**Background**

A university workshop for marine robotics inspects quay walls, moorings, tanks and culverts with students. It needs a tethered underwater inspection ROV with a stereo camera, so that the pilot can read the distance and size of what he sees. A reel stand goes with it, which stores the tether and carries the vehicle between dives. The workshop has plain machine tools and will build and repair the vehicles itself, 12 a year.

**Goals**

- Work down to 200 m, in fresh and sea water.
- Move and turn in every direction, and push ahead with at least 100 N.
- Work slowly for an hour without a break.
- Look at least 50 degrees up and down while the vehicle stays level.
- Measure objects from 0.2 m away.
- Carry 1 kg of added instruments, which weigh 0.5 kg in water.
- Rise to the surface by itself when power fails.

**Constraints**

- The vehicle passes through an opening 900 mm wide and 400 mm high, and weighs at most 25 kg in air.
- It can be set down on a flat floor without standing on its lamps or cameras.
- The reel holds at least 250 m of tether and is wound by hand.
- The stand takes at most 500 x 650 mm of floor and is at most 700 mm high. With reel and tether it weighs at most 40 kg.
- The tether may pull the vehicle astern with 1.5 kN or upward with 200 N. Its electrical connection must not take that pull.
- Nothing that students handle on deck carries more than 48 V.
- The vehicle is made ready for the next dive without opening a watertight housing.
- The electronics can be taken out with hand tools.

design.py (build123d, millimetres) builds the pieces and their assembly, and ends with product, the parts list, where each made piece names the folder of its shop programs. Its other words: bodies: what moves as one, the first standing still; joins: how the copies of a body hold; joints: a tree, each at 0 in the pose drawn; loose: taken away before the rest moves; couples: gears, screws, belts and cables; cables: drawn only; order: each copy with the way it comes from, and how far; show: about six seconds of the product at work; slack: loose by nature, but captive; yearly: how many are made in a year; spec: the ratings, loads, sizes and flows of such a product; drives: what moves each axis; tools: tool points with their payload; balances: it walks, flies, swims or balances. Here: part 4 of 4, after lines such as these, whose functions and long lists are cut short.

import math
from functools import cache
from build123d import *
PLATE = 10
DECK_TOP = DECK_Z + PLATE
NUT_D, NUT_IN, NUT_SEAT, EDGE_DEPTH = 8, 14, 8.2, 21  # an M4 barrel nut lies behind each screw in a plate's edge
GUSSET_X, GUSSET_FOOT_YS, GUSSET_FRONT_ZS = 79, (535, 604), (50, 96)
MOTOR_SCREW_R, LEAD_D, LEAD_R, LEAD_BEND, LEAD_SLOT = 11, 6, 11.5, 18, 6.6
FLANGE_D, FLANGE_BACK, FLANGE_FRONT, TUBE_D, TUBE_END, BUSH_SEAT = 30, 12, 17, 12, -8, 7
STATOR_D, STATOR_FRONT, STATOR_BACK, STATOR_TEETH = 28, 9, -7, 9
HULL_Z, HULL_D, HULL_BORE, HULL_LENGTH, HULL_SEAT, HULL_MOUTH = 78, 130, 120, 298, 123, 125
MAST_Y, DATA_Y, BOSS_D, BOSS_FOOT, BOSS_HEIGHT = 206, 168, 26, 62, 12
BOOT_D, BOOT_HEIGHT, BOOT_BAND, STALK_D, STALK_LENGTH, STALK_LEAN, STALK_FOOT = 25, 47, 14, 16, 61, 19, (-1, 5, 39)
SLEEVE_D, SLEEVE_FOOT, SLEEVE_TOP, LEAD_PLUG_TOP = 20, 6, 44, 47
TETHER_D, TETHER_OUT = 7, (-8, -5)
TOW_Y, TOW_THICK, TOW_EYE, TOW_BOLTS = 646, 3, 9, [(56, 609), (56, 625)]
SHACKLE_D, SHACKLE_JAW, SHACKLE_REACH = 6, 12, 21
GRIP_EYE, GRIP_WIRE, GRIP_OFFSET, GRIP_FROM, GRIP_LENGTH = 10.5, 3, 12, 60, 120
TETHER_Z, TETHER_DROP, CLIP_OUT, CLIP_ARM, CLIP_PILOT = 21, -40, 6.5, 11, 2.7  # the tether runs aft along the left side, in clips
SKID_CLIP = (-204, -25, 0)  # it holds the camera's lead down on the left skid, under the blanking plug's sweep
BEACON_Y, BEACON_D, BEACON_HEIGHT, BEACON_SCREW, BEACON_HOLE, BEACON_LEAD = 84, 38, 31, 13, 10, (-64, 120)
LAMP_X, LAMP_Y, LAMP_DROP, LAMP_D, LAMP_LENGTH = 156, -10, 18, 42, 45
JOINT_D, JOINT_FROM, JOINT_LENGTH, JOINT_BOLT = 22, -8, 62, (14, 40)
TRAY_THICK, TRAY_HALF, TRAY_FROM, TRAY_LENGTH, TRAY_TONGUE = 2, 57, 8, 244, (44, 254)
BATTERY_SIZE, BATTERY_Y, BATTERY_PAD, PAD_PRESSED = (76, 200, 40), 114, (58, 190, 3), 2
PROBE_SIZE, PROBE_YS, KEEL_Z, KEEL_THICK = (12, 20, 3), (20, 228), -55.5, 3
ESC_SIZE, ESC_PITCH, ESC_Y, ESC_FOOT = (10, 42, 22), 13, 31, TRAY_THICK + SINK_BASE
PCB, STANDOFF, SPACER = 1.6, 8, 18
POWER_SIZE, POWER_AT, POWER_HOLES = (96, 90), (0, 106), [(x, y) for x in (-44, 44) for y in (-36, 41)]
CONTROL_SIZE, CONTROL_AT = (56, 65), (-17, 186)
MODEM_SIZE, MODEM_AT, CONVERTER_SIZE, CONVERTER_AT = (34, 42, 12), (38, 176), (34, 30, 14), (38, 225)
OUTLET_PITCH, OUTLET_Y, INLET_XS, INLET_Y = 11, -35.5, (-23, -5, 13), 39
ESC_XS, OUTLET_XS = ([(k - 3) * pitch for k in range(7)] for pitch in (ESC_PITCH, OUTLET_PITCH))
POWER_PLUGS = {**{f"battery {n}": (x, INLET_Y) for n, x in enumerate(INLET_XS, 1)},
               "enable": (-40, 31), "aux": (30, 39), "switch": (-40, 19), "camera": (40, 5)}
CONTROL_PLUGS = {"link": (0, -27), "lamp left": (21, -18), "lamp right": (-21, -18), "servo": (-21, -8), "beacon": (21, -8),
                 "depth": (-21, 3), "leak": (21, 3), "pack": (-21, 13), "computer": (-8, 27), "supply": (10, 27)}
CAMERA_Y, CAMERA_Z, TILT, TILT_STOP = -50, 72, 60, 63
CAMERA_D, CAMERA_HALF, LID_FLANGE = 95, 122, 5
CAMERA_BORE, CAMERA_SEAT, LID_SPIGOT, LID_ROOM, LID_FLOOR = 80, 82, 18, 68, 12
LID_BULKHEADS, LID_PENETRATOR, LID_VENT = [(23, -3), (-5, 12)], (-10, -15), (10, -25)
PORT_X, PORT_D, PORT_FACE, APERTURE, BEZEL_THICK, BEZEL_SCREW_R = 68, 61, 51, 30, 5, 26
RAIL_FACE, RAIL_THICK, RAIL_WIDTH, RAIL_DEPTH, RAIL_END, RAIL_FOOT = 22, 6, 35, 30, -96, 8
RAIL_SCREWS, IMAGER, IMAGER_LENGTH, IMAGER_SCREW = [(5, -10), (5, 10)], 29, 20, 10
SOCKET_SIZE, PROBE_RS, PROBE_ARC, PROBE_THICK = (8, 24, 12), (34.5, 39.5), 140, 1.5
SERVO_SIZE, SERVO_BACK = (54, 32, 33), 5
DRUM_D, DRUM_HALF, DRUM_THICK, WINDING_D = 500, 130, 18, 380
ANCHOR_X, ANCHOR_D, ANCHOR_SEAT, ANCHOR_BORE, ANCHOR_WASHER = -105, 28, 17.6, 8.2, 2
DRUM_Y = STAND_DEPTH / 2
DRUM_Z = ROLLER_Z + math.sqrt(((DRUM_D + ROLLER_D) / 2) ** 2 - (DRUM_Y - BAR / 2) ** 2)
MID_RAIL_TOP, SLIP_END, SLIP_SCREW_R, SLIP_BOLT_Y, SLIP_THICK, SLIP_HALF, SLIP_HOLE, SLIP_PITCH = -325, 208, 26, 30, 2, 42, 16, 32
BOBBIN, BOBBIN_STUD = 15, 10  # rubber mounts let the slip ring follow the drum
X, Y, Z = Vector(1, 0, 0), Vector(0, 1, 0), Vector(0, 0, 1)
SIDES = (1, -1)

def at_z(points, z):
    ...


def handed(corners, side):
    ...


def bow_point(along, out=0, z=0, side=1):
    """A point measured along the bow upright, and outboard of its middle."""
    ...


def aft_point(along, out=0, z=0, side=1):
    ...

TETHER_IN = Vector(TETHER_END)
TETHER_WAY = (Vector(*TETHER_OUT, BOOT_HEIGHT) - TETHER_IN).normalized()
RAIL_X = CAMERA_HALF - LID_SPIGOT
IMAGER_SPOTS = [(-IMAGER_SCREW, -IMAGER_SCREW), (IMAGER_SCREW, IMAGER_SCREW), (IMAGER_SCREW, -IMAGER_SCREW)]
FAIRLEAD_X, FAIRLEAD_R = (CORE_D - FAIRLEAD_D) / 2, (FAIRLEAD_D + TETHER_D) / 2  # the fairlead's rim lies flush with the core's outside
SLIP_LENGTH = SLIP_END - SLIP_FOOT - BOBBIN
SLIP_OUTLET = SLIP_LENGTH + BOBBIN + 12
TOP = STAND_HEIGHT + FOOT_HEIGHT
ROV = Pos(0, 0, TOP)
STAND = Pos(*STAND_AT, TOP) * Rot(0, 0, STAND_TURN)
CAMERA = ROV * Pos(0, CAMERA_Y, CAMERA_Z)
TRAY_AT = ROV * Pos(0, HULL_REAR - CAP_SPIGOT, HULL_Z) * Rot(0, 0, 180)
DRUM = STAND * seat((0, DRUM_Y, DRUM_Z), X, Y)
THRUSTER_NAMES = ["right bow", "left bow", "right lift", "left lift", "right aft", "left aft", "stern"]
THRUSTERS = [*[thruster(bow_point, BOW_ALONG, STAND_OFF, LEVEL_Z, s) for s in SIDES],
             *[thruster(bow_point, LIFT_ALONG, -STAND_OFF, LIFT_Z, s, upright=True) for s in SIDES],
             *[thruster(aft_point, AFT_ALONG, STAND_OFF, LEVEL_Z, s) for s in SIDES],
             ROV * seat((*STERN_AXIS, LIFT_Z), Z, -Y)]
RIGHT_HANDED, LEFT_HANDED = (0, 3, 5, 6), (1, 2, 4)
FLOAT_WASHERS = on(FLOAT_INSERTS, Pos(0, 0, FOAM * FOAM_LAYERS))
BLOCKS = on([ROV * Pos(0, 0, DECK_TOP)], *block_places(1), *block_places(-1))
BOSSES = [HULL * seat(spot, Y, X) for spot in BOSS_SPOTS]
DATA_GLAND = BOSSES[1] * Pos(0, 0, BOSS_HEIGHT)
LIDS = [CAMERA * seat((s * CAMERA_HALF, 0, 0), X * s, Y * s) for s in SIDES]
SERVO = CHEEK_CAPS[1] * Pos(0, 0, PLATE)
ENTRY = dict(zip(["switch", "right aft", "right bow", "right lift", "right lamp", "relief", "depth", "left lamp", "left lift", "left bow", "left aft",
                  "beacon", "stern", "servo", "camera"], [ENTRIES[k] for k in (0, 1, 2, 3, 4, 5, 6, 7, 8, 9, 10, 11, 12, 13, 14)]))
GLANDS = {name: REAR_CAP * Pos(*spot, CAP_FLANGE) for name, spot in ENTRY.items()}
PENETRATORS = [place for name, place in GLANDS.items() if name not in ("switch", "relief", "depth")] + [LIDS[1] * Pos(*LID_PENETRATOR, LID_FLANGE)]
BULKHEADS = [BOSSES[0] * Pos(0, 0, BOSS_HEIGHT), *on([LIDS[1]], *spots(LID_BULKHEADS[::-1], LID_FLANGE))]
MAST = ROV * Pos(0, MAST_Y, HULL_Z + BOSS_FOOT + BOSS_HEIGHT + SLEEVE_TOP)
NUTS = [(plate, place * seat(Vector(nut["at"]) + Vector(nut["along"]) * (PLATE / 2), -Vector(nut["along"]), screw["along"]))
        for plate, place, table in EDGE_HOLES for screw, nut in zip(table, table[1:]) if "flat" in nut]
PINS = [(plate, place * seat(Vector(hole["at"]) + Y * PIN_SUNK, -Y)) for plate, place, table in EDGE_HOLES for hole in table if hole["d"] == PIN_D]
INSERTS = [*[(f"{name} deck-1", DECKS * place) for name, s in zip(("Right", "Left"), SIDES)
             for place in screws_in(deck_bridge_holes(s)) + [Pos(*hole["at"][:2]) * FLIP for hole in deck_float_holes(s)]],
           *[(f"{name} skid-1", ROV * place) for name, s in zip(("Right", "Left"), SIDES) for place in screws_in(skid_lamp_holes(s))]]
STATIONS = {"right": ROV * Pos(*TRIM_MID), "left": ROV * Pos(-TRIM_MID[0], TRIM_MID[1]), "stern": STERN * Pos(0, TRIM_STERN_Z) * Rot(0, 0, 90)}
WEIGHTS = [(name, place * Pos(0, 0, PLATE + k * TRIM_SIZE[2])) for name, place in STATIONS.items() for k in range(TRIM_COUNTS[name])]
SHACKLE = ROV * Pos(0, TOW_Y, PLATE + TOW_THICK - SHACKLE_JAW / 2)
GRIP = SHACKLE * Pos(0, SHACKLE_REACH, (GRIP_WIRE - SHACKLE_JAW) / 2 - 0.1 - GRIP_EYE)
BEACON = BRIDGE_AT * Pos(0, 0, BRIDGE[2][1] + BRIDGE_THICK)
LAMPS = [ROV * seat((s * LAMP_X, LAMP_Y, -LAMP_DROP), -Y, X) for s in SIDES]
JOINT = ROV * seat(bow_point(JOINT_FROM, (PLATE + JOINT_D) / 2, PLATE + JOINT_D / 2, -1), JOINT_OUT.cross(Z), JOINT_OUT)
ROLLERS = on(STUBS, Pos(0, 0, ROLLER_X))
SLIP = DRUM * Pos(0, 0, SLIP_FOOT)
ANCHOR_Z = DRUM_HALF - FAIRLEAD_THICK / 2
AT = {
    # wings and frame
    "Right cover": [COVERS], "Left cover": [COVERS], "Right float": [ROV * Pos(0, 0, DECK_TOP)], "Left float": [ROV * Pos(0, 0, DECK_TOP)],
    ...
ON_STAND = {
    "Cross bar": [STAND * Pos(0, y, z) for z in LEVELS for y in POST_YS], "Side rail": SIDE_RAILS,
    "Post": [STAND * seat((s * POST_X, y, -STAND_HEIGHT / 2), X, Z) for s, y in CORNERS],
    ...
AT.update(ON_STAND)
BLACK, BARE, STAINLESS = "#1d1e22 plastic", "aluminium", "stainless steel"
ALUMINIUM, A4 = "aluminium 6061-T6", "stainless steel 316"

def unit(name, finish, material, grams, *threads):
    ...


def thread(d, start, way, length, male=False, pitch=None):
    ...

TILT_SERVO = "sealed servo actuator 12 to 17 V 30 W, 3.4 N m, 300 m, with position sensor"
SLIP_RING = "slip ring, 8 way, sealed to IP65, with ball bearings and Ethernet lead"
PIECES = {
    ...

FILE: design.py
    "Imager": unit("housed board camera 29 x 29 x 20, 1/3 inch global shutter, CS-mount, side lead for Ethernet, 12 to 24 V 3 W and one input", "black paint",
                   ALUMINIUM, 40, *[thread(3, (x, y, 0), Z, 6) for x, y in IMAGER_SPOTS], thread(25.4, (0, 0, IMAGER_LENGTH), -Z, 5, pitch=0.794)),
    "Lens": unit("CS-mount lens 2.8 mm, low distortion, with locking focus", "#15161a paint", ALUMINIUM, 54,
                 thread(25.4, (0, 0, 0), -Z, 4, male=True, pitch=0.794)),
    "Network switch": unit("Ethernet switch module with power-line modem and powered ports, 12 to 24 V 3 W", "#303030 plastic", "PC", 24),
    "Servo": unit(TILT_SERVO, "#1d1e22 paint", ALUMINIUM, 135),
    "Servo output": unit(TILT_SERVO, STAINLESS, A4, 7),
    "Stand foot": unit("bolt-on foot 34 x 15 with steel insert", "black plastic", "PA6", 12),
    "Slot nut": unit("slot nut M8 for slot 8", "zinc steel", "mild steel S235", 12, thread(8, (0, 0, 0), -Z, 6.5)),
    "Tether winding": unit("neutrally buoyant tether cable 7 mm, 4 pairs, aramid core 1.5 kN, 280 m", "#f0c400 plastic", "TPU", 10800),
    "Slip ring rotor": unit(SLIP_RING, "black plastic", "PA6-GF30", 60),
    "Slip ring stator": unit(SLIP_RING, "black plastic", "PA6-GF30", 110,
                             *[thread(4, (s * SLIP_PITCH / 2, 0, SLIP_LENGTH), -Z, BOBBIN_STUD + 1) for s in SIDES]),
    "Bobbin": unit("rubber bobbin mount 15 x 15, M4 stud and M4 nut", "black rubber", "rubber CR", 8,
                   thread(4, (0, 0, 0), -Z, BOBBIN_STUD, male=True),
                   thread(4, (0, 0, BOBBIN), -Z, 5)),
}


def named(name, *numbers):
    return [f"{name}-{k}" for k in numbers or range(1, len(AT[name]) + 1)]


def share(name, k, parts):
    """The numbers of the k-th of so many equal shares of a piece's copies."""
    count = len(AT[name]) // parts
    return range(k * count + 1, (k + 1) * count + 1)


def way_of(place, way=Z):
    return [round(v, 5) for v in (place * Pos(way)).position - place.position]


def point_of(place, point=(0, 0, 0)):
    return [round(v, 2) for v in (place * Pos(point)).position]


def propeller_of(k):
    return ("Right propeller", RIGHT_HANDED.index(k) + 1) if k in RIGHT_HANDED else ("Left propeller", LEFT_HANDED.index(k) + 1)


# ---------------------------------------------------------------- order of assembly
def first(name, number=1):
    return [{"put": named(name, number)}]


def fit(name, *numbers, way=Z, travel=40):
    """Steps that bring copies in along their own axis, those that come the same way together."""
    steps = {}
    for k in numbers or range(1, len(AT[name]) + 1):
        steps.setdefault(tuple(way_of(AT[name][k - 1], way)), []).append(f"{name}-{k}")
    return [{"put": names, "from": list(way), "travel": travel} for way, names in steps.items()]


def bring(names, place, way, travel):
    return [{"put": names, "from": way_of(place, way), "travel": travel}]


def group(name, *steps):
    return [{"group": name, "steps": sum(steps, [])}]


def held_by(owner, held):
    return [k for k, (name, _) in enumerate(held, 1) if name == owner]


def plate(name, number=1):
    """A plate with its barrel nuts, pins and inserts."""
    return first(name, number) + sum([fit(part, *numbers, travel=15) for part, held in (("Barrel nut", NUTS), ("Frame pin", PINS), ("Plate insert", INSERTS))
                                      if (numbers := held_by(f"{name}-{number}", held))], [])


def screw_to(name, *plates):
    """The step for those copies of a screw that end in the barrel nuts of these plates."""
    nuts = [place.position for owner, place in NUTS if owner in plates]
    return fit(name, *[k for k, place in enumerate(AT[name], 1)
                       if any(((place * Pos(0, 0, -PLATE - NUT_IN)).position - nut).length < 1 for nut in nuts)])


def stand_on_skid(built, plate):
    return bring([f"@{built}"], ROV, Z, 130) + screw_to("Skid screw", plate)


def ballast(station):
    pair = share("Trim screw", list(STATIONS).index(station), len(STATIONS))
    return fit("Trim screw", *pair, travel=55) + sum([fit("Trim weight", k) for k in held_by(station, WEIGHTS)], []) + fit("Trim nut", *pair)


def build_thruster(k):
    n, name = k + 1, THRUSTER_NAMES[k]
    return (group(f"{name} motor", first("Bearing tube", n), fit("Motor bush", *share("Motor bush", k, 7)), fit("Stator", n, way=-Z, travel=50),
                    fit("Rotor", n, way=-Z, travel=50), fit("Shaft collar", n), fit("Collar screw", n),
                    fit(*propeller_of(k), way=-Z), fit("Propeller screw", *share("Propeller screw", k, 7)))
            + group(f"{name} thruster", first("Duct", n), fit("Pad insert", *share("Pad insert", k, 7)),
                    bring([f"@{name} motor"], THRUSTERS[k], -Z, 70),
                    fit("Nose cone", n), fit("Nose screw", *share("Nose screw", k, 7)), fit("Thruster bracket", n),
                    fit("Pad screw", *share("Pad screw", k, 7))))


def mount_thruster(k):
    pair = share("Bracket bolt", k, 7)
    return (bring([f"@{THRUSTER_NAMES[k]} thruster"], THRUSTERS[k], -X, 40) + fit("Bracket bolt", *pair, travel=26)
            + fit("Bracket washer", *pair, travel=12) + fit("Bracket nut", *pair, travel=12))


def build_side(k, name):
    clips = fit("Tether clip", 1, 2, 3) + fit("Clip screw", 1, 2, 3) if name == "left" else []
    foam = named("Trim float")[k::2] + (named("Bow float") if name == "right" else [])
    screws = [n for n, place in enumerate(FLOAT_WASHERS, 1) if place.position.X * SIDES[k] > 0]
    return (group(f"{name} upright", plate("Upright", k + 1), mount_thruster(k + 2), mount_thruster(k))
            + group(f"{name} aft upright", plate("Aft upright", k + 1), clips, mount_thruster(k + 4))
            + group(f"{name} gusset", plate("Stern gusset", k + 1), fit("Tether clip", 4) + fit("Clip screw", 4) if clips else [])
            + group(f"{name} skid", plate(f"{name.title()} skid"), ballast(name), fit("Tether clip", 5) + fit("Clip screw", 5) if clips else [])
            + group(f"{name} deck", plate(f"{name.title()} deck"), *[bring([f"@block {n}"], ROV, Z, 20) for n in share("Cover block", k, 2)],
                    fit("Block screw", *share("Block screw", k, 2)), fit("Tip screw", k + 1), fit("Tip nut", k + 1),
                    *[bring([layer], ROV, -Z, 30) for layer in foam],
                    fit("Float washer", *screws, travel=10), fit("Float screw", *screws, travel=65))
            + group(f"{name} wing", first(f"{name.title()} cover"), fit(f"{name.title()} float", way=-Z)))


def plug_in(k, plug):
    return fit("Bulkhead O-ring", k, travel=10) + fit("Bulkhead", k) + bring([plug], BULKHEADS[k - 1], Z, 20) + fit("Locking sleeve", k, travel=105)


HULL_GLANDS = range(1, len(PENETRATORS))
LID_GLAND, HULL_VENT, LID_VENT_SEAL, SWITCH_SEAL, DEPTH_SEAL = range(len(PENETRATORS), len(PENETRATORS) + 5)
# The penetrators are screwed in empty. Once the frame stands, the leads are threaded through its windows and sealed in them, with the rear cap
# held behind the tube; the leads of both bosses hang out at that end, and are plugged into the modem as the tray goes in.
ORDER = sum([
    *[group(f"block {n}", first("Cover block", n), fit("Skirt insert", n), fit("Block insert", n)) for n in range(1, len(BLOCKS) + 1)],
    *[build_thruster(k) for k in range(7)], build_side(0, "right"), build_side(1, "left"),
    *[group(f"ring {n}", plate("Ring frame", n)) for n in (1, 2)], group("inner cheek", plate("Inner cheek")),
    group("tray spigot", first("Tray spigot"), fit("Spigot insert")),
    group("cradle", first("Battery cradle"), fit("Cradle insert"), fit("Leak probe")),
    group("heat path", first("Cold plate"), fit("Heat pipe"), fit("Heat shoe", way=Y), fit("Chip pad", travel=10), fit("Shoe pad", travel=10)),
    group("tray", first("Tray"), fit("Standoff", way=-Z), fit("Cold plate standoff", way=-Z), fit("Battery pad", way=-Z), fit("Battery", way=-Z),
          fit("Desiccant", 1), bring(["@cradle"], ROV, -Z, 50), fit("Cradle screw"), fit("Modem"), fit("Converter"), fit("Power board"), fit("Computer"),
          fit("Spacer"), bring(["@heat path"], ROV, Z, 40), fit("Cold plate screw"), bring(["@tray spigot"], ROV, -Y, 50), fit("Spigot screw"),
          fit("Shoe screw"), fit("Control board"), fit("Board screw")),

    group("rear cap", first("Rear cap"), fit("Hull O-ring", 3, way=-Z), fit("Hull O-ring", 4, way=-Z),
          fit("Gland O-ring", *HULL_GLANDS, HULL_VENT, SWITCH_SEAL, DEPTH_SEAL),
          fit("Penetrator", *HULL_GLANDS), fit("Relief valve"), fit("Depth sensor"), fit("Kill switch"), fit("Anode", 1),
          fit("Heat sink", way=Y), fit("Sink bolt", travel=45), fit("Speed controller"), bring(["@tray"], ROV, -Z, 110), fit("Tray screw", travel=10)),
    group("front cap", first("Front cap"), fit("Hull O-ring", 1, way=-Z), fit("Hull O-ring", 2, way=-Z)),
    group("front plate", plate("Front plate"), bring(named("Saddle"), ROV, -Y, 40), fit("Saddle screw")),
    group("camera insert", first("Pivot lid"), fit("Stop pin"), fit("Pivot"), fit("Pivot screw"), fit("Anode", 2), fit("Lid O-ring", 1, way=-Z),
          fit("Lid O-ring", 2, way=-Z),
          fit("Bilge strip", way=-Z), fit("Camera rail", way=-X), fit("Rail screw", travel=20), fit("Imager"), fit("Imager screw"), fit("Lens"),
          fit("Network switch"), fit("Lead socket"), fit("Desiccant", 2)),
    group("connector lid", first("Connector lid"), fit("Lid O-ring", 3, way=-Z), fit("Lid O-ring", 4, way=-Z),
          fit("Gland O-ring", LID_GLAND, LID_VENT_SEAL),
          fit("Penetrator", LID_GLAND), fit("Vent plug"), plug_in(2, "Lead plug-1"), plug_in(3, "Blanking plug-1")),
    group("camera", first("Camera tube"), fit("Port boss"), bring(["@camera insert"], ROV, X, 230), bring(["@connector lid"], ROV, -X, 30),
          fit("Lid screw"), fit("Window O-ring"), fit("Window"), fit("Bezel"), fit("Bezel screw")),
    group("band", first("Band"), fit("Band liner"), fit("Liner screw")),
    group("servo", plate("Outer cheek"), bring(["Servo-1", "Servo output-1"], ROV, X, 30), fit("Servo screw")),
    group("beacon", first("Beacon bracket"), fit("Beacon"), fit("Beacon screw", travel=10)),
    group("tether end", first("Cable plug"), fit("Locking sleeve", 1, travel=65), fit("Tether mast"), [{"put": ["Splice potting-1"], "in_place": "poured"}]),
    group("shackle", first("Shackle"), [{"put": ["Cable grip-1"], "path": [[0, 0, GRIP_EYE - (GRIP_WIRE + SHACKLE_D) / 2], [0, -40, 0]]}]),
    group("stern", plate("Stern frame"), ballast("stern"), mount_thruster(6), fit("Stern skid", way=-Z), screw_to("Stern skid screw", "Stern frame-1"),
          bring(["@right gusset", "@left gusset"], ROV, Y, 130), fit("Gusset screw"), screw_to("Stern skid screw", *named("Stern gusset")),
          fit("Tow plate"), fit("Tow bolt"), fit("Tow nut", travel=12)),
    group("vehicle", first("Hull tube"), fit("Tether boss"), bring(["@ring 1"], ROV, -Y, 110), bring(["@ring 2"], ROV, Y, 90),
          fit("Bulkhead O-ring", 1, 4, travel=10), fit("Bulkhead", 1), fit("Data penetrator"), bring(["@front cap"], ROV, -Y, 40), fit("Lock screw", 1, 2, 3),
          bring(["@front plate"], ROV, -Y, 40), fit("Face screw", travel=22),
          bring(["@right skid"], ROV, -Z, 60), bring(["@left skid"], ROV, -Z, 60), screw_to("Skid screw", *named("Ring frame")),
          stand_on_skid("inner cheek", "Inner cheek-1"), stand_on_skid("servo", "Outer cheek-1"),
          *[stand_on_skid(f"{side} {name.lower()}", f"{name}-{k}") for name in ("Upright", "Aft upright") for k, side in enumerate(("right", "left"), 1)],
          bring(named("Cable joint"), JOINT, X, 12), fit("Joint bolt", travel=22), fit("Joint nut", travel=10),
          *[bring(named("Lamp", k) + named("Lamp face", k), ROV, -Z, 40) for k in (1, 2)], fit("Lamp screw"),
          bring(["@right deck"], ROV, Z, 60), bring(["@left deck"], ROV, Z, 60), fit("Deck screw"),
          bring(["@rear cap"], ROV, Y, 320), fit("Lock screw", 4, 5, 6), bring(["@stern"], ROV, -Z, 160), screw_to("Stern skid screw", *named("Aft upright")),
          group("camera with bush", [{"put": ["@camera"]}], bring(["Pivot bush-1"], ROV, X, 30)),
          [{"put": ["@camera with bush"], "path": [[-9, 0, 0], [0, -120, 0]]}], bring(["Pivot clip-1"], ROV, -Y, 30), fit("Cheek cap", way=-X),
          fit("Cheek screw", travel=60),
          bring(["@band"], ROV, -Y, 110), fit("Band screw", travel=18), bring(["@beacon"], ROV, Z, 100), fit("Beacon foot screw", travel=12),
          bring(["@right wing"], ROV, Z, 40), bring(["@left wing"], ROV, Z, 40), fit("Skirt screw", travel=12),
          bring(["@tether end"], ROV, Z, 40), bring(["@shackle"], ROV, Y, 30), fit("Shackle pin", travel=30)),
    *[group(f"rail {k + 1}", first("Side rail", k + 1), fit("Slot screw", 2 * k + 1, 2 * k + 2),
            *([fit("Slot nut", n, way=X, travel=300) for n in (2, 3)[::-1]] if k == 4 else [])) for k in range(5)],
    *[group(f"roller {n}", first("Roller stub", n),
            *[bring(named("Bearing inner ring", k) + named("Bearing outer ring", k), ROLLERS[n - 1], way, 110) for k, way in ((2 * n - 1, -Z), (2 * n, Z))],
            fit("Roller", n, travel=70), fit("Roller keeper", n, way=-Z, travel=110), fit("Keeper screw", *share("Keeper screw", n - 1, 4)),
            fit("Slot screw", 10 + n)) for n in range(1, 5)],
    group("anchor flange", first("Drum flange", 1), fit("Anchor washer", 1, 2), fit("Anchor bolt", travel=55), fit("Fairlead"), fit("Anchor bush"),
          bring(["Cable grip-2"], DRUM, -Z, 40), fit("Anchor washer", 3, 4), fit("Anchor nut")),
    group("drum", first("Drum flange", 2), fit("Drum core"), bring(["@anchor flange"], DRUM, Z, 50), fit("Tie rod", travel=330),
          fit("Stand washer", *range(10, 18)), fit("Rod nut"), bring(["Slip ring rotor-1", "Slip ring stator-1"], DRUM, Z, 30),
          fit("Rotor screw"), fit("Bobbin"), [{"put": ["Tether winding-1"], "in_place": "wound"}]),
    first("Cross bar"), fit("Floor", way=Y, travel=40), fit("Cross bar", 2, way=Y), bring(["@rail 1"], STAND, X, 60),
    bring(["@rail 2"], STAND, -X, 60),
    bring(named("Post"), STAND, Z, 40), fit("Stand foot", way=-Z), fit("Stand washer", 6, 7, 8, 9), fit("Foot bolt", travel=65),
    *[bring([f"@roller {n}"], STAND, Z, 470) for n in range(1, 5)], bring(["@rail 5"], STAND, Z, 350), bring(["@drum"], STAND, Z, 540),
    fit("Slip ring bracket", way=X), fit("Slip bracket screw", travel=15), fit("Bobbin screw"),
    fit("Cross bar", 3, 4), bring(["@rail 3"], STAND, X, 60), bring(["@rail 4"], STAND, -X, 60), fit("Slot nut", 1, way=X, travel=240),
    fit("Stand washer", 1, 2, 3, 4, 5), fit("Post bolt", travel=60), fit("Lashing bolt"), bring(["@vehicle"], ROV, Z, 60),
], [])


# ---------------------------------------------------------------- cables
def cable(d, finish, *corners, body="vehicle", bend=3.4):
    """A cable along straight runs between corners, bent round each."""
    points = [Vector(p) for p in corners]
    ways = [(b - a).normalized() for a, b in zip(points, points[1:])]
    radius, through = bend * d, [(points[0], ways[0])]
    for k, (corner, a, b) in enumerate(zip(points[1:], ways, ways[1:])):
        turn, axis = a.get_angle(b), Axis((0, 0, 0), a.cross(b))
        half, steps = math.radians(turn) / 2, max(2, math.ceil(turn / 31))
        reach = max(radius * math.tan(half), min((corner - points[k]).length, (points[k + 2] - corner).length, 10 * d) / 3)
        centre = corner + (b - a).normalized() * (reach / math.sin(half))
        through += [(centre + (corner - a * reach - centre).rotate(axis, turn * n / steps), a.rotate(axis, turn * n / steps)) for n in range(steps + 1)]
    through.append((points[-1], ways[-1]))
    return {"d": d, "finish": finish, "through": [[body, [round(v, 2) for v in p], [round(v, 3) for v in way]] for p, way in through]}


def hanging(d, finish, *runs):
    """A cable that hangs in a smooth curve; each run is a body and points that go with it."""
    spots = [(body, Vector(p)) for body, points in runs for p in points]
    points = [p for _, p in spots]
    ways = [(b - a).normalized() for a, b in zip(points, points[1:])]
    ways = [(a + b).normalized() for a, b in zip([ways[0], *ways], [*ways, ways[-1]])]
    return {"d": d, "finish": finish, "through": [[body, [round(v, 2) for v in p], [round(v, 3) for v in way]]
                                                  for (body, p), way in zip(spots, ways)]}


def slack(d, finish, *stations):
    """A cable that hangs free between stations: each a body, a point on the vehicle, and the cable's way there."""
    return {"d": d, "finish": finish, "through": [[body, point_of(ROV, p), [round(v, 3) for v in Vector(way).normalized()]] for body, p, way in stations]}


def onward(lead, *rest):
    return {**lead, "through": lead["through"] + [point for part in rest for point in part["through"][1:]]}


def route(place, *points):
    return [point_of(place, p) for p in points]


def inboard(name, y, *inside):
    """From a turn at y behind the hull, through the named penetrator, to points over the tray."""
    x, z = ENTRY[name]
    return route(ROV, (-x, y, HULL_Z + z)) + route(TRAY_AT, (x, -28, z), *inside)


def service_loop(side, z, d):
    """One spare turn under the deck, inside the aft upright, which lets cap and tray draw right out with their leads on"""
    (inner, entry), over = LOOP_XS, z + d + 0.5
    rear, front = (aft_point(along, LOOP_OUT) for along in LOOP_ALONG)
    return route(ROV, *handed([(entry, 246, z), (entry, rear.Y, z), (rear.X, rear.Y, z + d / 3), (front.X, front.Y, over), (inner, front.Y, over),
                               (inner, rear.Y - 30, over)], side))


def plug(name):
    (x, y), at, z = (POWER_PLUGS[name[6:]], POWER_AT, STANDOFF) if name.startswith("power ") else (CONTROL_PLUGS[name], CONTROL_AT, STANDOFF + PCB + SPACER)
    return at[0] + x, at[1] + y, z + PCB + 3


def over(name, z, dy=0):
    return plug(name)[0], plug(name)[1] + dy, z


LOOP_XS, LOOP_ALONG, LOOP_OUT = (78, 94), (-4, -116), -11
LOOP_Z = {"lamp": 43, "camera": 53, "lift": 65, "bow": 78, "signal": 91, "aft": 104}
# The stern thruster's spare turn, tied to the stern frame: 400 of free lead let the stern lie aside while cap and tray are drawn
STERN_TURN = [(46, 466, 90), (46, 462, 48), (-46, 460, 48), (-46, 462, 138), (12, 460, 138)]
ESC_OF = dict(zip(["right lift", "right bow", "right aft", "stern", "left aft", "left bow", "left lift"], ESC_XS))
ESC_BACK, ESC_FRONT, ESC_Z = ESC_Y - ESC_SIZE[1] / 2, ESC_Y + ESC_SIZE[1] / 2, ESC_FOOT + ESC_SIZE[2] / 2


def out_of_hub(turn, reach):
    """A motor's lead leaves the stator along the axis, turns outward by so many degrees, and runs on to the radius reach."""
    corner = FLANGE_FRONT + LEAD_BEND * math.tan(math.radians(turn / 2))
    return (LEAD_R, 0, STATOR_FRONT + 2.5), (LEAD_R, 0, corner), (reach, 0, corner + (reach - LEAD_R) * math.tan(math.radians(90 - turn)))


def motor_lead(k):
    name, s = THRUSTER_NAMES[k], SIDES[k % 2]
    z = HULL_Z + ENTRY[name][1]
    if "bow" in name:
        way, y = route(THRUSTERS[k], *out_of_hub(60, 80)) + route(ROV, *handed([(226, 2, 112), (174, 30, 108), (172, 160, 60), (94, 200, 64)], s)), 430
        way += service_loop(s, LOOP_Z["bow"], LEAD_D) + route(ROV, (s * 76, y, z))
    elif "lift" in name:
        way, y = route(THRUSTERS[k], *out_of_hub(60, 38)) + route(ROV, bow_point(150, -22, 74, s), (s * 170, 205, 52)), 416
        way += service_loop(s, LOOP_Z["lift"], LEAD_D) + route(ROV, (s * 76, y, z))
    elif "aft" in name:
        way, y = route(THRUSTERS[k], *out_of_hub(90, 85)), 424
        front = aft_point(LOOP_ALONG[1], LOOP_OUT, LOOP_Z["aft"])
        way += route(ROV, aft_point(8, -24, front.Z, s), *handed([tuple(front), (LOOP_XS[0], front.Y, front.Z), (LOOP_XS[0], y, front.Z)], s))
    else:
        way, y = route(THRUSTERS[k], *out_of_hub(90, 84)) + route(ROV, *STERN_TURN), 440
    return cable(LEAD_D, "black rubber", *way, *inboard(name, y, (ESC_OF[name], -2, ESC_Z), (ESC_OF[name], ESC_BACK, ESC_Z)), bend=LEAD_BEND / LEAD_D)


def lamp_lead(k):
    s, name = SIDES[k], ("right", "left")[k]
    return cable(4, "black rubber", *route(LAMPS[k], (0, 0, -LAMP_LENGTH - 6), (0, 0, -88)), *route(ROV, (s * 130, 105, 48)),
                 *service_loop(s, LOOP_Z["lamp"], 4), *route(ROV, (s * 76, 402, 51)),
                 *inboard(f"{name} lamp", 402, (-s * 26, -10, 36), (-s * 28, 60, 40), over(f"lamp {name}", 40, -30), plug(f"lamp {name}")))


def battery_lead(n, pole, finish):
    """It passes round the tray's rear edge, between two motors' leads, to its pole of an XT60 plug."""
    x, (inlet, y, z) = ESC_XS[2 * n + pole] + ESC_PITCH / 2, plug(f"power battery {n + 1}")
    inlet, top = inlet + 7.2 * (pole - 0.5), 40 if abs(x) < 2 * ESC_PITCH else 33
    return cable(3.5, finish, *route(TRAY_AT, (x, BATTERY_BACK, -22), (x, -3, -22), (x, -3, top), (inlet, y, 40), (inlet, y, z)))


def on_lid(spot, z):
    """The point on the vehicle that lies z outside the connector lid, over one of its holes."""
    return (ROV.inverse() * LIDS[1] * Pos(*spot, LID_FLANGE + z)).position


def spare_turn(finish, gland, x, socket, *turn):
    """A lead of the connector lid, long enough to be plugged in while the lid is 120 off."""
    start = CAMERA.inverse() * gland * Pos(0, 0, -LID_FLOOR)
    y, z = start.position.Y, start.position.Z
    return cable(2.5, finish, *route(CAMERA, start.position, *[(x, *spot) for spot in ((y, z), *turn, socket)], (RAIL_END, *socket)), body="camera", bend=3)


YELLOW = "#f0c400 plastic"
GROUND = TETHER_D / 2 - TOP
TETHER_SIDE, GUSSET_SIDE = PLATE / 2 + CLIP_OUT, -GUSSET_X - PLATE / 2 - CLIP_OUT
TETHER_BIGHT = [(GUSSET_SIDE, TOW_Y + 98, TETHER_Z), (-GRIP_OFFSET, TOW_Y + 98, -28), (-GRIP_OFFSET, TOW_Y + SHACKLE_REACH, -28)]
BATTERY_BACK, SOCKET_Y = BATTERY_Y - BATTERY_SIZE[1] / 2, RAIL_FACE - SOCKET_SIZE[2] / 2
MODEM_TOP, CLIPPED = TRAY_THICK + MODEM_SIZE[2], (SKID_CLIP[0], SKID_CLIP[1] + 5)
CABLES = [
    *[motor_lead(k) for k in range(7)], lamp_lead(0), lamp_lead(1),
    cable(4, "black rubber", *route(SERVO, (SERVO_BACK + SERVO_SIZE[0] / 2, 0, 14)), *route(ROV, (176, 20, CAMERA_Z), (170, 84, 76), (140, 110, 62), (92, 155, 62)),
          *service_loop(1, LOOP_Z["signal"], 4), *route(ROV, (66, 378, 96), (62, 402, 92)),
          *inboard("servo", 404, (-13, -12, 36), (-14, 10, 46), (-20, 70, 46), over("servo", 44, -25), plug("servo"))),
    onward(hanging(4, "black rubber", ("vehicle", route(BEACON, (0, 0, -5), (0, 0, -14))
                                       + route(ROV, (-7, 80, 170), (-22, 75, 153), (-40, 78, 149), (-55, 90, 156), (-62, 104, 157), (-64, 116, 149), (*BEACON_LEAD, 136),
                                               (*BEACON_LEAD, DECK_TOP - 2)))),
           cable(4, "black rubber", *route(ROV, (*BEACON_LEAD, DECK_TOP - 2), (*BEACON_LEAD, 108), (-96, 118, 88)),
                 *service_loop(-1, LOOP_Z["signal"], 4), *route(ROV, (-68, 404, 90)),
                 *inboard("beacon", 404, (13, -12, 36), (14, 10, 46), (20, 70, 46), over("beacon", 44, -25), plug("beacon")))),
    # camera power: plug, a bight aft of the tilt axis, which takes the twist and stays 14 clear of the blanking plug, clip, inline joint, hull
    onward(slack(7, "black rubber", ("camera", on_lid(LID_BULKHEADS[1], LEAD_PLUG_TOP), -X), ("vehicle", (-208, -15, 76), (-3, 10, -1)),
                 ("vehicle", (-207, 16, 52), (1, 2, -9)), ("vehicle", (-204, 9, 25), (0, -1, -1)), ("vehicle", (*CLIPPED, PLATE + CLIP_OUT), -Y)),
           cable(7, "black rubber", *route(ROV, *at_z([CLIPPED, (CLIPPED[0], -62)], PLATE + CLIP_OUT)), *route(JOINT, (0, 0, -15), (0, 0, 0)))),
    cable(5, "black rubber", *route(JOINT, (0, 0, JOINT_LENGTH), (0, 0, 160)), *route(ROV, (-250, 196, 36), (-160, 222, 42)),
          *service_loop(-1, LOOP_Z["camera"], 5), *route(ROV, (-76, 406, 64)),
          *inboard("camera", 406, (32, -6, 32), (36, 60, 36), over("power camera", 34, -30), plug("power camera"))),
    # camera data, to the hull's front boss
    onward(slack(TETHER_D, YELLOW, *[("camera", on_lid(LID_PENETRATOR, z), -X) for z in (-LID_FLOOR, 20)], ("camera", (-186, -58, 75), (-5, -1, 8)),
                 ("vehicle", (-182, -40, 160), (6, 5, 6)), ("vehicle", (-146, 2, 174), (7, 6, 0))),
           hanging(TETHER_D, YELLOW, ("vehicle", route(ROV, (-146, 2, 174), (-94, 46, 172), (-48, 84, 170), (-18, 112, 184), (-12, 128, 188)))),
           cable(TETHER_D, YELLOW, *route(ROV, (-12, 128, 188)), *route(DATA_GLAND, (0, 0, 44), (0, 0, -BOSS_HEIGHT)))),
    # the tether: mast, clips along the left side, a slack bight, the grip, the ground, the drum; no bend that it is held to is under 5 diameters
    onward(slack(TETHER_D, YELLOW, *[("vehicle", (ROV.inverse() * MAST * Pos(p)).position, TETHER_WAY) for p in (TETHER_IN, (*TETHER_OUT, BOOT_HEIGHT))],
                 ("vehicle", (-42, 203, 270), (-9, 5, 2)), ("vehicle", (-72, 238, 264), (-6, 8, -3))),
           hanging(TETHER_D, YELLOW, ("vehicle", route(ROV, (-72, 238, 264), (-104, 282, 243), (-142, 332, 205), (-171, 370, 165),
                                              *[aft_point(TETHER_DROP, out, z, -1) for out, z in ((25, 128), (15, 98), (TETHER_SIDE, 76), (TETHER_SIDE, 62))]))),
           cable(TETHER_D, YELLOW, *route(ROV, *[aft_point(along, TETHER_SIDE, z, -1) for along, z in ((TETHER_DROP, 62), (TETHER_DROP, TETHER_Z), (119, TETHER_Z))],
                                          *TETHER_BIGHT), *route(GRIP, (-GRIP_OFFSET, 0, 2 - GRIP_FROM)), bend=5.2),
           hanging(TETHER_D, YELLOW, ("shackle", route(GRIP, *[(-GRIP_OFFSET, 0, -GRIP_FROM - run) for run in (-2, 0, GRIP_LENGTH, GRIP_LENGTH + 20)])),
                   ("stand", route(ROV, (-18, 660, -380), (-70, 625, -560), (-135, 560, GROUND + 4), (-198, 507, GROUND), (-272, 450, GROUND),
                                   (-313, 359, GROUND), (-341, 253, GROUND), (-364, 128, GROUND), (-370, 28, GROUND), (-340, -110, GROUND),
                                   (-250, -200, GROUND), (-180, -200, GROUND + 30), (-152, -158, -470), (-136, -128, -380), (-131, -70, -300))
                    + route(STAND, (-122, DRUM_Y - WINDING_D / 2 - 8, DRUM_Z + 50), (-122, DRUM_Y - WINDING_D / 2 + 16, DRUM_Z + 86))))),
    # its inner end: round the fairlead, through the drum's grip, and in a slack tail to the slip ring
    cable(TETHER_D, YELLOW, *route(DRUM, *at_z([(FAIRLEAD_X + FAIRLEAD_R, 2), (FAIRLEAD_X + FAIRLEAD_R, -FAIRLEAD_R), (ANCHOR_X + 20, -FAIRLEAD_R)], ANCHOR_Z),
                                   (ANCHOR_X + 20, -FAIRLEAD_R, 45), (0, 0, 45), (0, 0, DRUM_HALF)), body="drum", bend=FAIRLEAD_R / TETHER_D),
    hanging(6, "black rubber", ("stand", route(SLIP, (0, 0, SLIP_OUTLET),
                                               (0, 0, 110)) + route(ROV, (328, 125, -278), (466, 230, -378), (586, 350, -503), (708, 458, GROUND)))),
    # in the hull
    *[battery_lead(n, pole, finish) for n in range(len(INLET_XS)) for pole, finish in enumerate(("red rubber", "black rubber"))],
    *[cable(4, "red rubber", *route(TRAY_AT, (x, ESC_FRONT, ESC_Z), (x, ESC_FRONT + 6, ESC_Z), (outlet, POWER_AT[1] + OUTLET_Y, STANDOFF + PCB + 3)))
      for x, outlet in zip(ESC_XS, OUTLET_XS)],
    *[cable(1.2, "grey rubber", *route(TRAY_AT, *[Vector(point) + X * (2 * k - 10) for point in (plug("link"), over("link", 37), over("link", 35, -14))],
                                       (x, ESC_FRONT + 14, 33), (x, ESC_FRONT + 7, ESC_Z + 8), (x, ESC_FRONT, ESC_Z + 8))) for k, x in enumerate(ESC_XS)],
    cable(1.5, "grey rubber", *route(TRAY_AT, plug("power enable"), over("power enable", 30), Vector(over("link", 32.5, -8)) + X * 8, Vector(plug("link")) + X * 8)),
    cable(2.5, "red rubber", *route(TRAY_AT, plug("power aux"), over("power aux", 26), (MODEM_AT[0] + 10, 190, 22), (MODEM_AT[0] + 10, 204, 9),
                                    (CONVERTER_AT[0] + 10, CONVERTER_AT[1] - CONVERTER_SIZE[1] / 2, 9))),
    cable(2.5, "red rubber", *route(TRAY_AT, plug("power aux"), over("power aux", 28), (MODEM_AT[0] - 8, MODEM_AT[1] - 10, 28),
                                    (MODEM_AT[0] - 8, MODEM_AT[1] - 10, MODEM_TOP))),
    cable(2.5, "red rubber", *route(TRAY_AT, plug("power aux"), over("power aux", 38), over("supply", 42), plug("supply"))),
    cable(2.5, "red rubber", *route(TRAY_AT, (*CONVERTER_AT, TRAY_THICK + CONVERTER_SIZE[2]), (*CONVERTER_AT, 26), (16, 208, 23.5),
                                    (-6, 209, 23.5), (-6, 209, STANDOFF + PCB))),
    cable(2, "grey rubber", *route(TRAY_AT, plug("computer"), over("computer", 42), over("computer", 42, 16),
                                   over("computer", STANDOFF + PCB + 14, 16))),
    cable(3, "blue rubber", *route(TRAY_AT, (MODEM_AT[0] - 8, MODEM_AT[1] + 12, MODEM_TOP), (MODEM_AT[0] - 8, MODEM_AT[1] + 12, 38),
                                   *[(CONTROL_AT[0], y, z) for y, z in ((259, 38), (259, STANDOFF + PCB + 7), (CONTROL_AT[1] + 52.5, STANDOFF + PCB + 7))])),
    *[cable(3, YELLOW, *route(boss, (0, 0, 0), (0, 0, z - BOSS_FOOT)), *route(TRAY_AT, (x, fold, z), (x + 22, fold, z - 2), (x + 24, MODEM_AT[1] + dy, z - 4),
                                                                              (MODEM_AT[0] + 4, MODEM_AT[1] + dy, MODEM_TOP)))
      for boss, x, z, fold, dy in zip(BOSSES, (0, -6), (51, 51), (20, 14), (-3, 4))],
    cable(2, "red rubber", *route(GLANDS["switch"], (0, 0, -12), (0, 0, -30)),
          *route(TRAY_AT, (-34, 40, 38), over("power switch", 36), plug("power switch"))),
    cable(2, "grey rubber", *route(GLANDS["depth"], (0, 0, -12), (0, 0, -24)),
          *route(TRAY_AT, (-4, -20, 44), (-24, 150, 49), over("depth", 43, -8), plug("depth"))),
    cable(1.5, "grey rubber", *route(TRAY_AT, (0, PROBE_YS[0] - PROBE_SIZE[1] / 2, KEEL_Z - 1.5), (0, 3, KEEL_Z - 1.5), (4, 3, -40), (4, -10, -30), (5, -10, 44),
                                     (10, 170, 46), over("leak", 42, -6), plug("leak"))),
    cable(1.5, "grey rubber", *route(TRAY_AT, *[(x, y, KEEL_Z - 1.5) for x, y in ((6, PROBE_YS[1]), (10, PROBE_YS[1] - 12), (10, PROBE_YS[0] + 12), (6, PROBE_YS[0]))])),
    cable(1.5, "grey rubber", *route(TRAY_AT, (-35.5, BATTERY_BACK, -12), (-35.5, -2, -12), (-35, -2, 32), (-43, 70, 32), (-44, 150, 36), over("pack", 38, -6),
                                     plug("pack"))),
    # in the camera housing
    *[cable(3, "blue rubber", *route(CAMERA, (s * (PORT_X - IMAGER / 2), SOCKET_Y, 0), (s * 22, SOCKET_Y, 0)), body="camera") for s in SIDES],
    spare_turn(YELLOW, PENETRATORS[-1], -107, (SOCKET_Y, -6), (-6, -29), (-29, -12), (-27, 18), (0, 31), (27, 14)),
    spare_turn("red rubber", BULKHEADS[1], -104, (SOCKET_Y, 6), (-10, 24), (-28, 4), (-16, -25), (12, -27), (31, -8)),
    *[cable(2.5, finish, *route(CAMERA, *[(x, SOCKET_Y, s * z) for x, z in ((RAIL_END + 4, SOCKET_SIZE[1] / 2), (RAIL_END + 4, 22), (-46, 22), (-34, 9), (-22, 9))]),
            body="camera") for s, finish in zip(SIDES, ("red rubber", YELLOW))],
    cable(2, "red rubber", *route(BULKHEADS[2], (0, 0, -BOSS_HEIGHT), (0, 0, -19)), *route(BULKHEADS[1], (3, -2, -19), (3, -2, -BOSS_HEIGHT)),
          body="camera"),
    cable(1.5, "grey rubber", *route(CAMERA, (RAIL_X - PROBE_THICK, 0, -sum(PROBE_RS) / 2), (92, 0, -sum(PROBE_RS) / 2), (90, 12, -8), (PORT_X + IMAGER / 2, 12, -8)),
          body="camera"),
]

SPINNING = [f"{name} propeller" for name in THRUSTER_NAMES]
ROLLING = [f"roller {n}" for n in range(1, 5)]
MOVING = {
    "camera": sum([named(name) for name in (
        "Camera tube", "Port boss", "Window", "Bezel", "Window O-ring", "Bezel screw", "Pivot lid", "Connector lid", "Lid screw", "Lid O-ring",
        "Camera rail", "Rail screw", "Imager", "Lens", "Imager screw", "Network switch", "Lead socket", "Bilge strip", "Vent plug", "Pivot",
        "Pivot screw", "Stop pin", "Pivot clip", "Servo output", "Blanking plug")], [])
    + named("Bulkhead", 2, 3) + named("Locking sleeve", 2, 3) + named("Bulkhead O-ring", 2, 3) + named("Gland O-ring", LID_GLAND, LID_VENT_SEAL) + named("Penetrator", LID_GLAND)
    + ["Lead plug-1", "Anode-2", "Desiccant-2"],
    "shackle": ["Shackle-1", "Shackle pin-1", "Cable grip-1"],
    **{name: [f"{piece}-{k + 1}" for piece in ("Rotor", "Shaft collar", "Collar screw")] + named(*propeller_of(k))
       + named("Propeller screw", *share("Propeller screw", k, 7)) for k, name in enumerate(SPINNING)},
    "drum": sum([named(name) for name in ("Drum core", "Drum flange", "Tether winding", "Tie rod", "Rod nut", "Slip ring rotor", "Rotor screw",
                                          "Fairlead", "Anchor bush", "Anchor washer", "Anchor bolt", "Anchor nut")], [])
    + named("Stand washer", *range(10, 18)) + ["Cable grip-2"],
    **{name: [f"Roller-{k + 1}", f"Roller keeper-{k + 1}", *named("Keeper screw", *share("Keeper screw", k, 4)),
              *named("Bearing outer ring", *share("Bearing outer ring", k, 4))] for k, name in enumerate(ROLLING)},
}
VEHICLE = [copy for name in AT if name not in ON_STAND for copy in named(name) if not any(copy in body for body in MOVING.values())]

product = {
    "name": "Tethered stereo-vision inspection ROV on its reel stand",
    "yearly": 12,
    "pieces": PIECES,
    "balances": True,
    "bodies": {"stand": ["Floor-1"], "vehicle": VEHICLE, **MOVING},
    "joins": [
        *[[boss, "Hull tube-1", "weld"] for boss in named("Tether boss")],
        *[[boss, "Camera tube-1", "weld"] for boss in named("Port boss")],  # TIG fillets all round
        *[[f"Motor bush-{n}", f"Bearing tube-{k + 1}", "press"] for k in range(7) for n in share("Motor bush", k, 7)],
        *[[f"Pad insert-{n}", f"Duct-{k + 1}", "press"] for k in range(7) for n in share("Pad insert", k, 7)],
        *[[f"{insert}-{n}", f"Cover block-{n}", "press"] for insert in ("Skirt insert", "Block insert") for n in range(1, len(BLOCKS) + 1)],
        *[[insert, "Battery cradle-1", "press"] for insert in named("Cradle insert")],
        *[[f"Plate insert-{n}", owner, "press"] for n, (owner, _) in enumerate(INSERTS, 1)],
        *[[insert, "Tray spigot-1", "press"] for insert in named("Spigot insert")],  # all inserts are melted in, on their knurls
        *[[part, "Tray-1", "press"] for part in named("Standoff") + named("Cold plate standoff")],  # the sheet flows into their undercuts
        *[[f"Frame pin-{n}", owner, "press"] for n, (owner, _) in enumerate(PINS, 1)],
        ["Stop pin-1", "Pivot lid-1", "press"],  # grooved pins hold by their three raised grooves, which are not drawn
        *[[f"Bearing inner ring-{n}", f"Roller stub-{k + 1}", "press"] for k in range(4) for n in share("Bearing inner ring", k, 4)],
        *[[f"Stator-{n}", f"Bearing tube-{n}", "glue"] for n in range(1, 8)],
        *[[part, "Heat sink-1", "glue"] for part in named("Speed controller")],  # bedded in heat-conducting silicone
        *[["Heat pipe-1", part, "glue"] for part in ("Cold plate-1", "Heat shoe-1")],  # by heat-conducting epoxy
        ["Chip pad-1", "Cold plate-1", "glue"], ["Shoe pad-1", "Heat shoe-1", "glue"],
        *[[part, "Tray-1", "glue"] for part in ("Modem-1", "Converter-1", "Battery pad-1", "Desiccant-1")],  # by tape
        *[[part, "Camera rail-1", "glue"] for part in ("Network switch-1", "Lead socket-1", "Desiccant-2")],
        *[[probe, "Battery cradle-1", "glue"] for probe in named("Leak probe")], ["Bilge strip-1", "Pivot lid-1", "glue"],
        ["Battery-1", "Battery pad-1", "glue"],  # hooks and loops, which peel apart once the cradle is off
        ["Right float-1", "Right cover-1", "glue"], ["Left float-1", "Left cover-1", "glue"],
        ["Splice potting-1", "Tether mast-1", "glue"], ["Splice potting-1", "Cable plug-1", "glue"], ["Cable grip-1", "Shackle-1", "linked"],
    ],
    "joints": [
        # The vehicle only lies on the stand, is lifted off by hand and swims free
        {"name": "launch", "type": "slide", "on": "stand", "moves": "vehicle", "at": point_of(ROV, (0, MAST_Y, 0)), "axis": [0, 0, 1],
         "range": [0, 120], "loose": True},
        {"name": "camera tilt", "type": "hinge", "on": "vehicle", "moves": "camera", "at": point_of(CAMERA), "axis": [1, 0, 0],
         "range": [-TILT, TILT]},
        *[{"name": name, "type": "hinge", "on": "vehicle", "moves": name, "at": point_of(place), "axis": way_of(place)}
          for name, place in zip(SPINNING, THRUSTERS)],
        {"name": "shackle", "type": "hinge", "on": "vehicle", "moves": "shackle", "at": point_of(SHACKLE), "axis": [0, 0, 1], "slack": True},
        {"name": "reel", "type": "hinge", "on": "stand", "moves": "drum", "at": point_of(DRUM), "axis": way_of(DRUM)},
        *[{"name": name, "type": "hinge", "on": "stand", "moves": name, "at": point_of(place), "axis": way_of(DRUM)}
          for name, place in zip(ROLLING, ROLLERS)],
    ],
    "couples": [{"follows": name, "drive": "reel", "between": [f"Roller-{k + 1}", f"Drum flange-{k % 2 + 1}"], "friction": True}
                for k, name in enumerate(ROLLING)],
    "drives": [
        {"joint": "camera tilt", "by": ["Servo-1", "Servo output-1"], "rated": 2, "peak": 3.4, "speed": 60},
        *[{"joint": name, "by": [f"Stator-{k + 1}", f"Rotor-{k + 1}"], "rated": 0.4, "peak": 0.55, "speed": 22800}
          for k, name in enumerate(SPINNING)],
    ],
    # There is no tool: a payload of 1 kg in air, half of that in water, takes the place of the weights amidships
    "tools": [{"on": f"{name.title()} skid-1", "at": point_of(STATIONS[name], (0, 0, PLATE)), "payload_kg": 0.5} for name in ("right", "left")],

    # Rails: the 14.8 V 18 Ah battery (90 A) feeds the power board by three pairs of 4 mm2 leads, each on an XT60 plug (30 A each at the most).
    #   All of its current passes a shunt, which the control board reads up to 200 A.
    #   Switched 14.8 V, behind an 80 A main fuse and four high-side switches in parallel: seven 30 A speed controllers, each by its own 30 A fuse,
    #   and soldered lead; each controller drives its stator through one three-core lead and a penetrator. One motor takes 25 A at most; the mixer
    #   holds the measured sum to 62 A, 54 of them for the thrusters, and cuts it back from 50 C in the pack. One pole of the kill switch and the
    #   control board's enable lie in series in the switches' gate circuit, so either cuts all thrusters. Over 70 A the enable drops, before the
    #   pack trips, and the controls stay on. A second without link drops it too, and the vehicle floats up. So does a leak, which wets a
    #   probe at 10 ml, a thirtieth of the reserve; the pilot is warned, and can arm the thrusters again to drive up.
    #   Steady 14.8 V, 10 A fuse (7.4 A on a low pack), behind a fifth high-side switch on the kill switch's other pole: control board, modem and
    #   converter. Each lead that leaves the hull has a fast fuse of its own, which opens first: tilt servo 3 A, each lamp 2 A, beacon 1 A, and
    #   the camera housing 2 A, by two cores of the black lead. The plugs of lamps and servo are all pinned supply, ground, signal.
    #   Charge, 16.8 V 3 A from a charger for four cells: in at the camera's blanked connector, by the black lead's other two cores, a diode and the
    #   10 A fuse. The pack's own board balances it, and stops the charge by its thermistor. The relief valve is opened by hand for charging and
    #   before the lock screws are undone; shut, it opens at 0.5 bar and passes 8 litres a second at 1 bar, a ninth of what the screws bear.
    #   5 V, 6 A from the converter: computer. 5 V, 1 A on the control board: microcontroller, depth sensor, two leak probes, and the pack's second
    #   thermistor. A second 5 V, 1 A there feeds the beacon alone.
    # Plugs differ with voltage and pin order: XT60 battery; JST VH 14.8 V between the boards, XH lamps and servo, PH beacon, ZH link,
    #   SH computer, GH depth, leak and pack. The leads of controllers, kill switch, camera and enable are soldered to the power board.
    # Signals: from the control board's link plug a pulse lead to each speed controller, and enable and current to the power board; serial lead to the
    #   computer; Ethernet to the modem, whose pair goes to the tether's bulkhead and, by the yellow lead, to the switch in the camera housing, which
    #   serves and feeds both imagers; one of them reads that housing's leak strip. The tether ends at the slip ring, whose lead goes to the pilot.
    #   One plug, one shackle and four clips part the vehicle from its tether. A grip at each end takes its pull.
    # Heat: at 54 A the controllers' 30 W pass through the heat sink and the rear cap to the water, at 0.9 K a watt. The computer's 12 W pass through
    #   cold plate, heat pipe, heat shoe and the front cap, at 2.6 K a watt: its processor runs 31 K over the water.
    # No motor has a brake or an encoder; the servo has its own sensor.
    # Each lead is drawn as one cable, without its plug and without the ties that hold it at the frames' windows
    "cables": CABLES,
    "order": ORDER,
    "show": [
        {"move": {"launch": 120, "reel": 180, "right lift propeller": 720, "left lift propeller": -720, "stern propeller": 720}, "seconds": 1.5,
         "steady": True},
        {"light": True, "move": {"camera tilt": 55, "right bow propeller": 720, "left bow propeller": -720, "right aft propeller": -720,
                                 "left aft propeller": 720}, "seconds": 1.5},
        {"move": {"camera tilt": -50, "reel": 360, **{name: 1800 if k in RIGHT_HANDED else -1800 for k, name in enumerate(SPINNING)}}, "seconds": 2},
        {"move": {"launch": 0, "camera tilt": 0, **{name: 2520 if k in RIGHT_HANDED else -2520 for k, name in enumerate(SPINNING)}}, "seconds": 1},
    ],
    # With its leads the vehicle as drawn weighs 20.5 kg and displaces 20.8 litres: it is 3 N light in fresh water, with its buoyancy 16 above its
    # mass. Sea water takes eight more weights amidships. In either it lies within 2 degrees of level; a weight moved from stern to bow dips it by 5.
    # At 200 m the housings bear 2 MPa; the hull tube would buckle at about 10.
    "spec": {"grams": 50500, "size": [800, None, None], "volts": 14.8, "watts": 900, "ip": 68,
             "loads": [{"on": "Duct-1", "newtons": 40, "way": way_of(THRUSTERS[0])}, {"on": "Duct-3", "newtons": 40, "way": way_of(THRUSTERS[2], -Z)},
                       *[{"on": "Tow plate-1", "at": point_of(ROV, (0, TOW_Y, PLATE)), "newtons": pull, "way": way}  # the tether's strength aft, and a haul upward
                         for pull, way in ((1500, [0, 1, 0]), (200, [0, 0, 1]))]]},
}
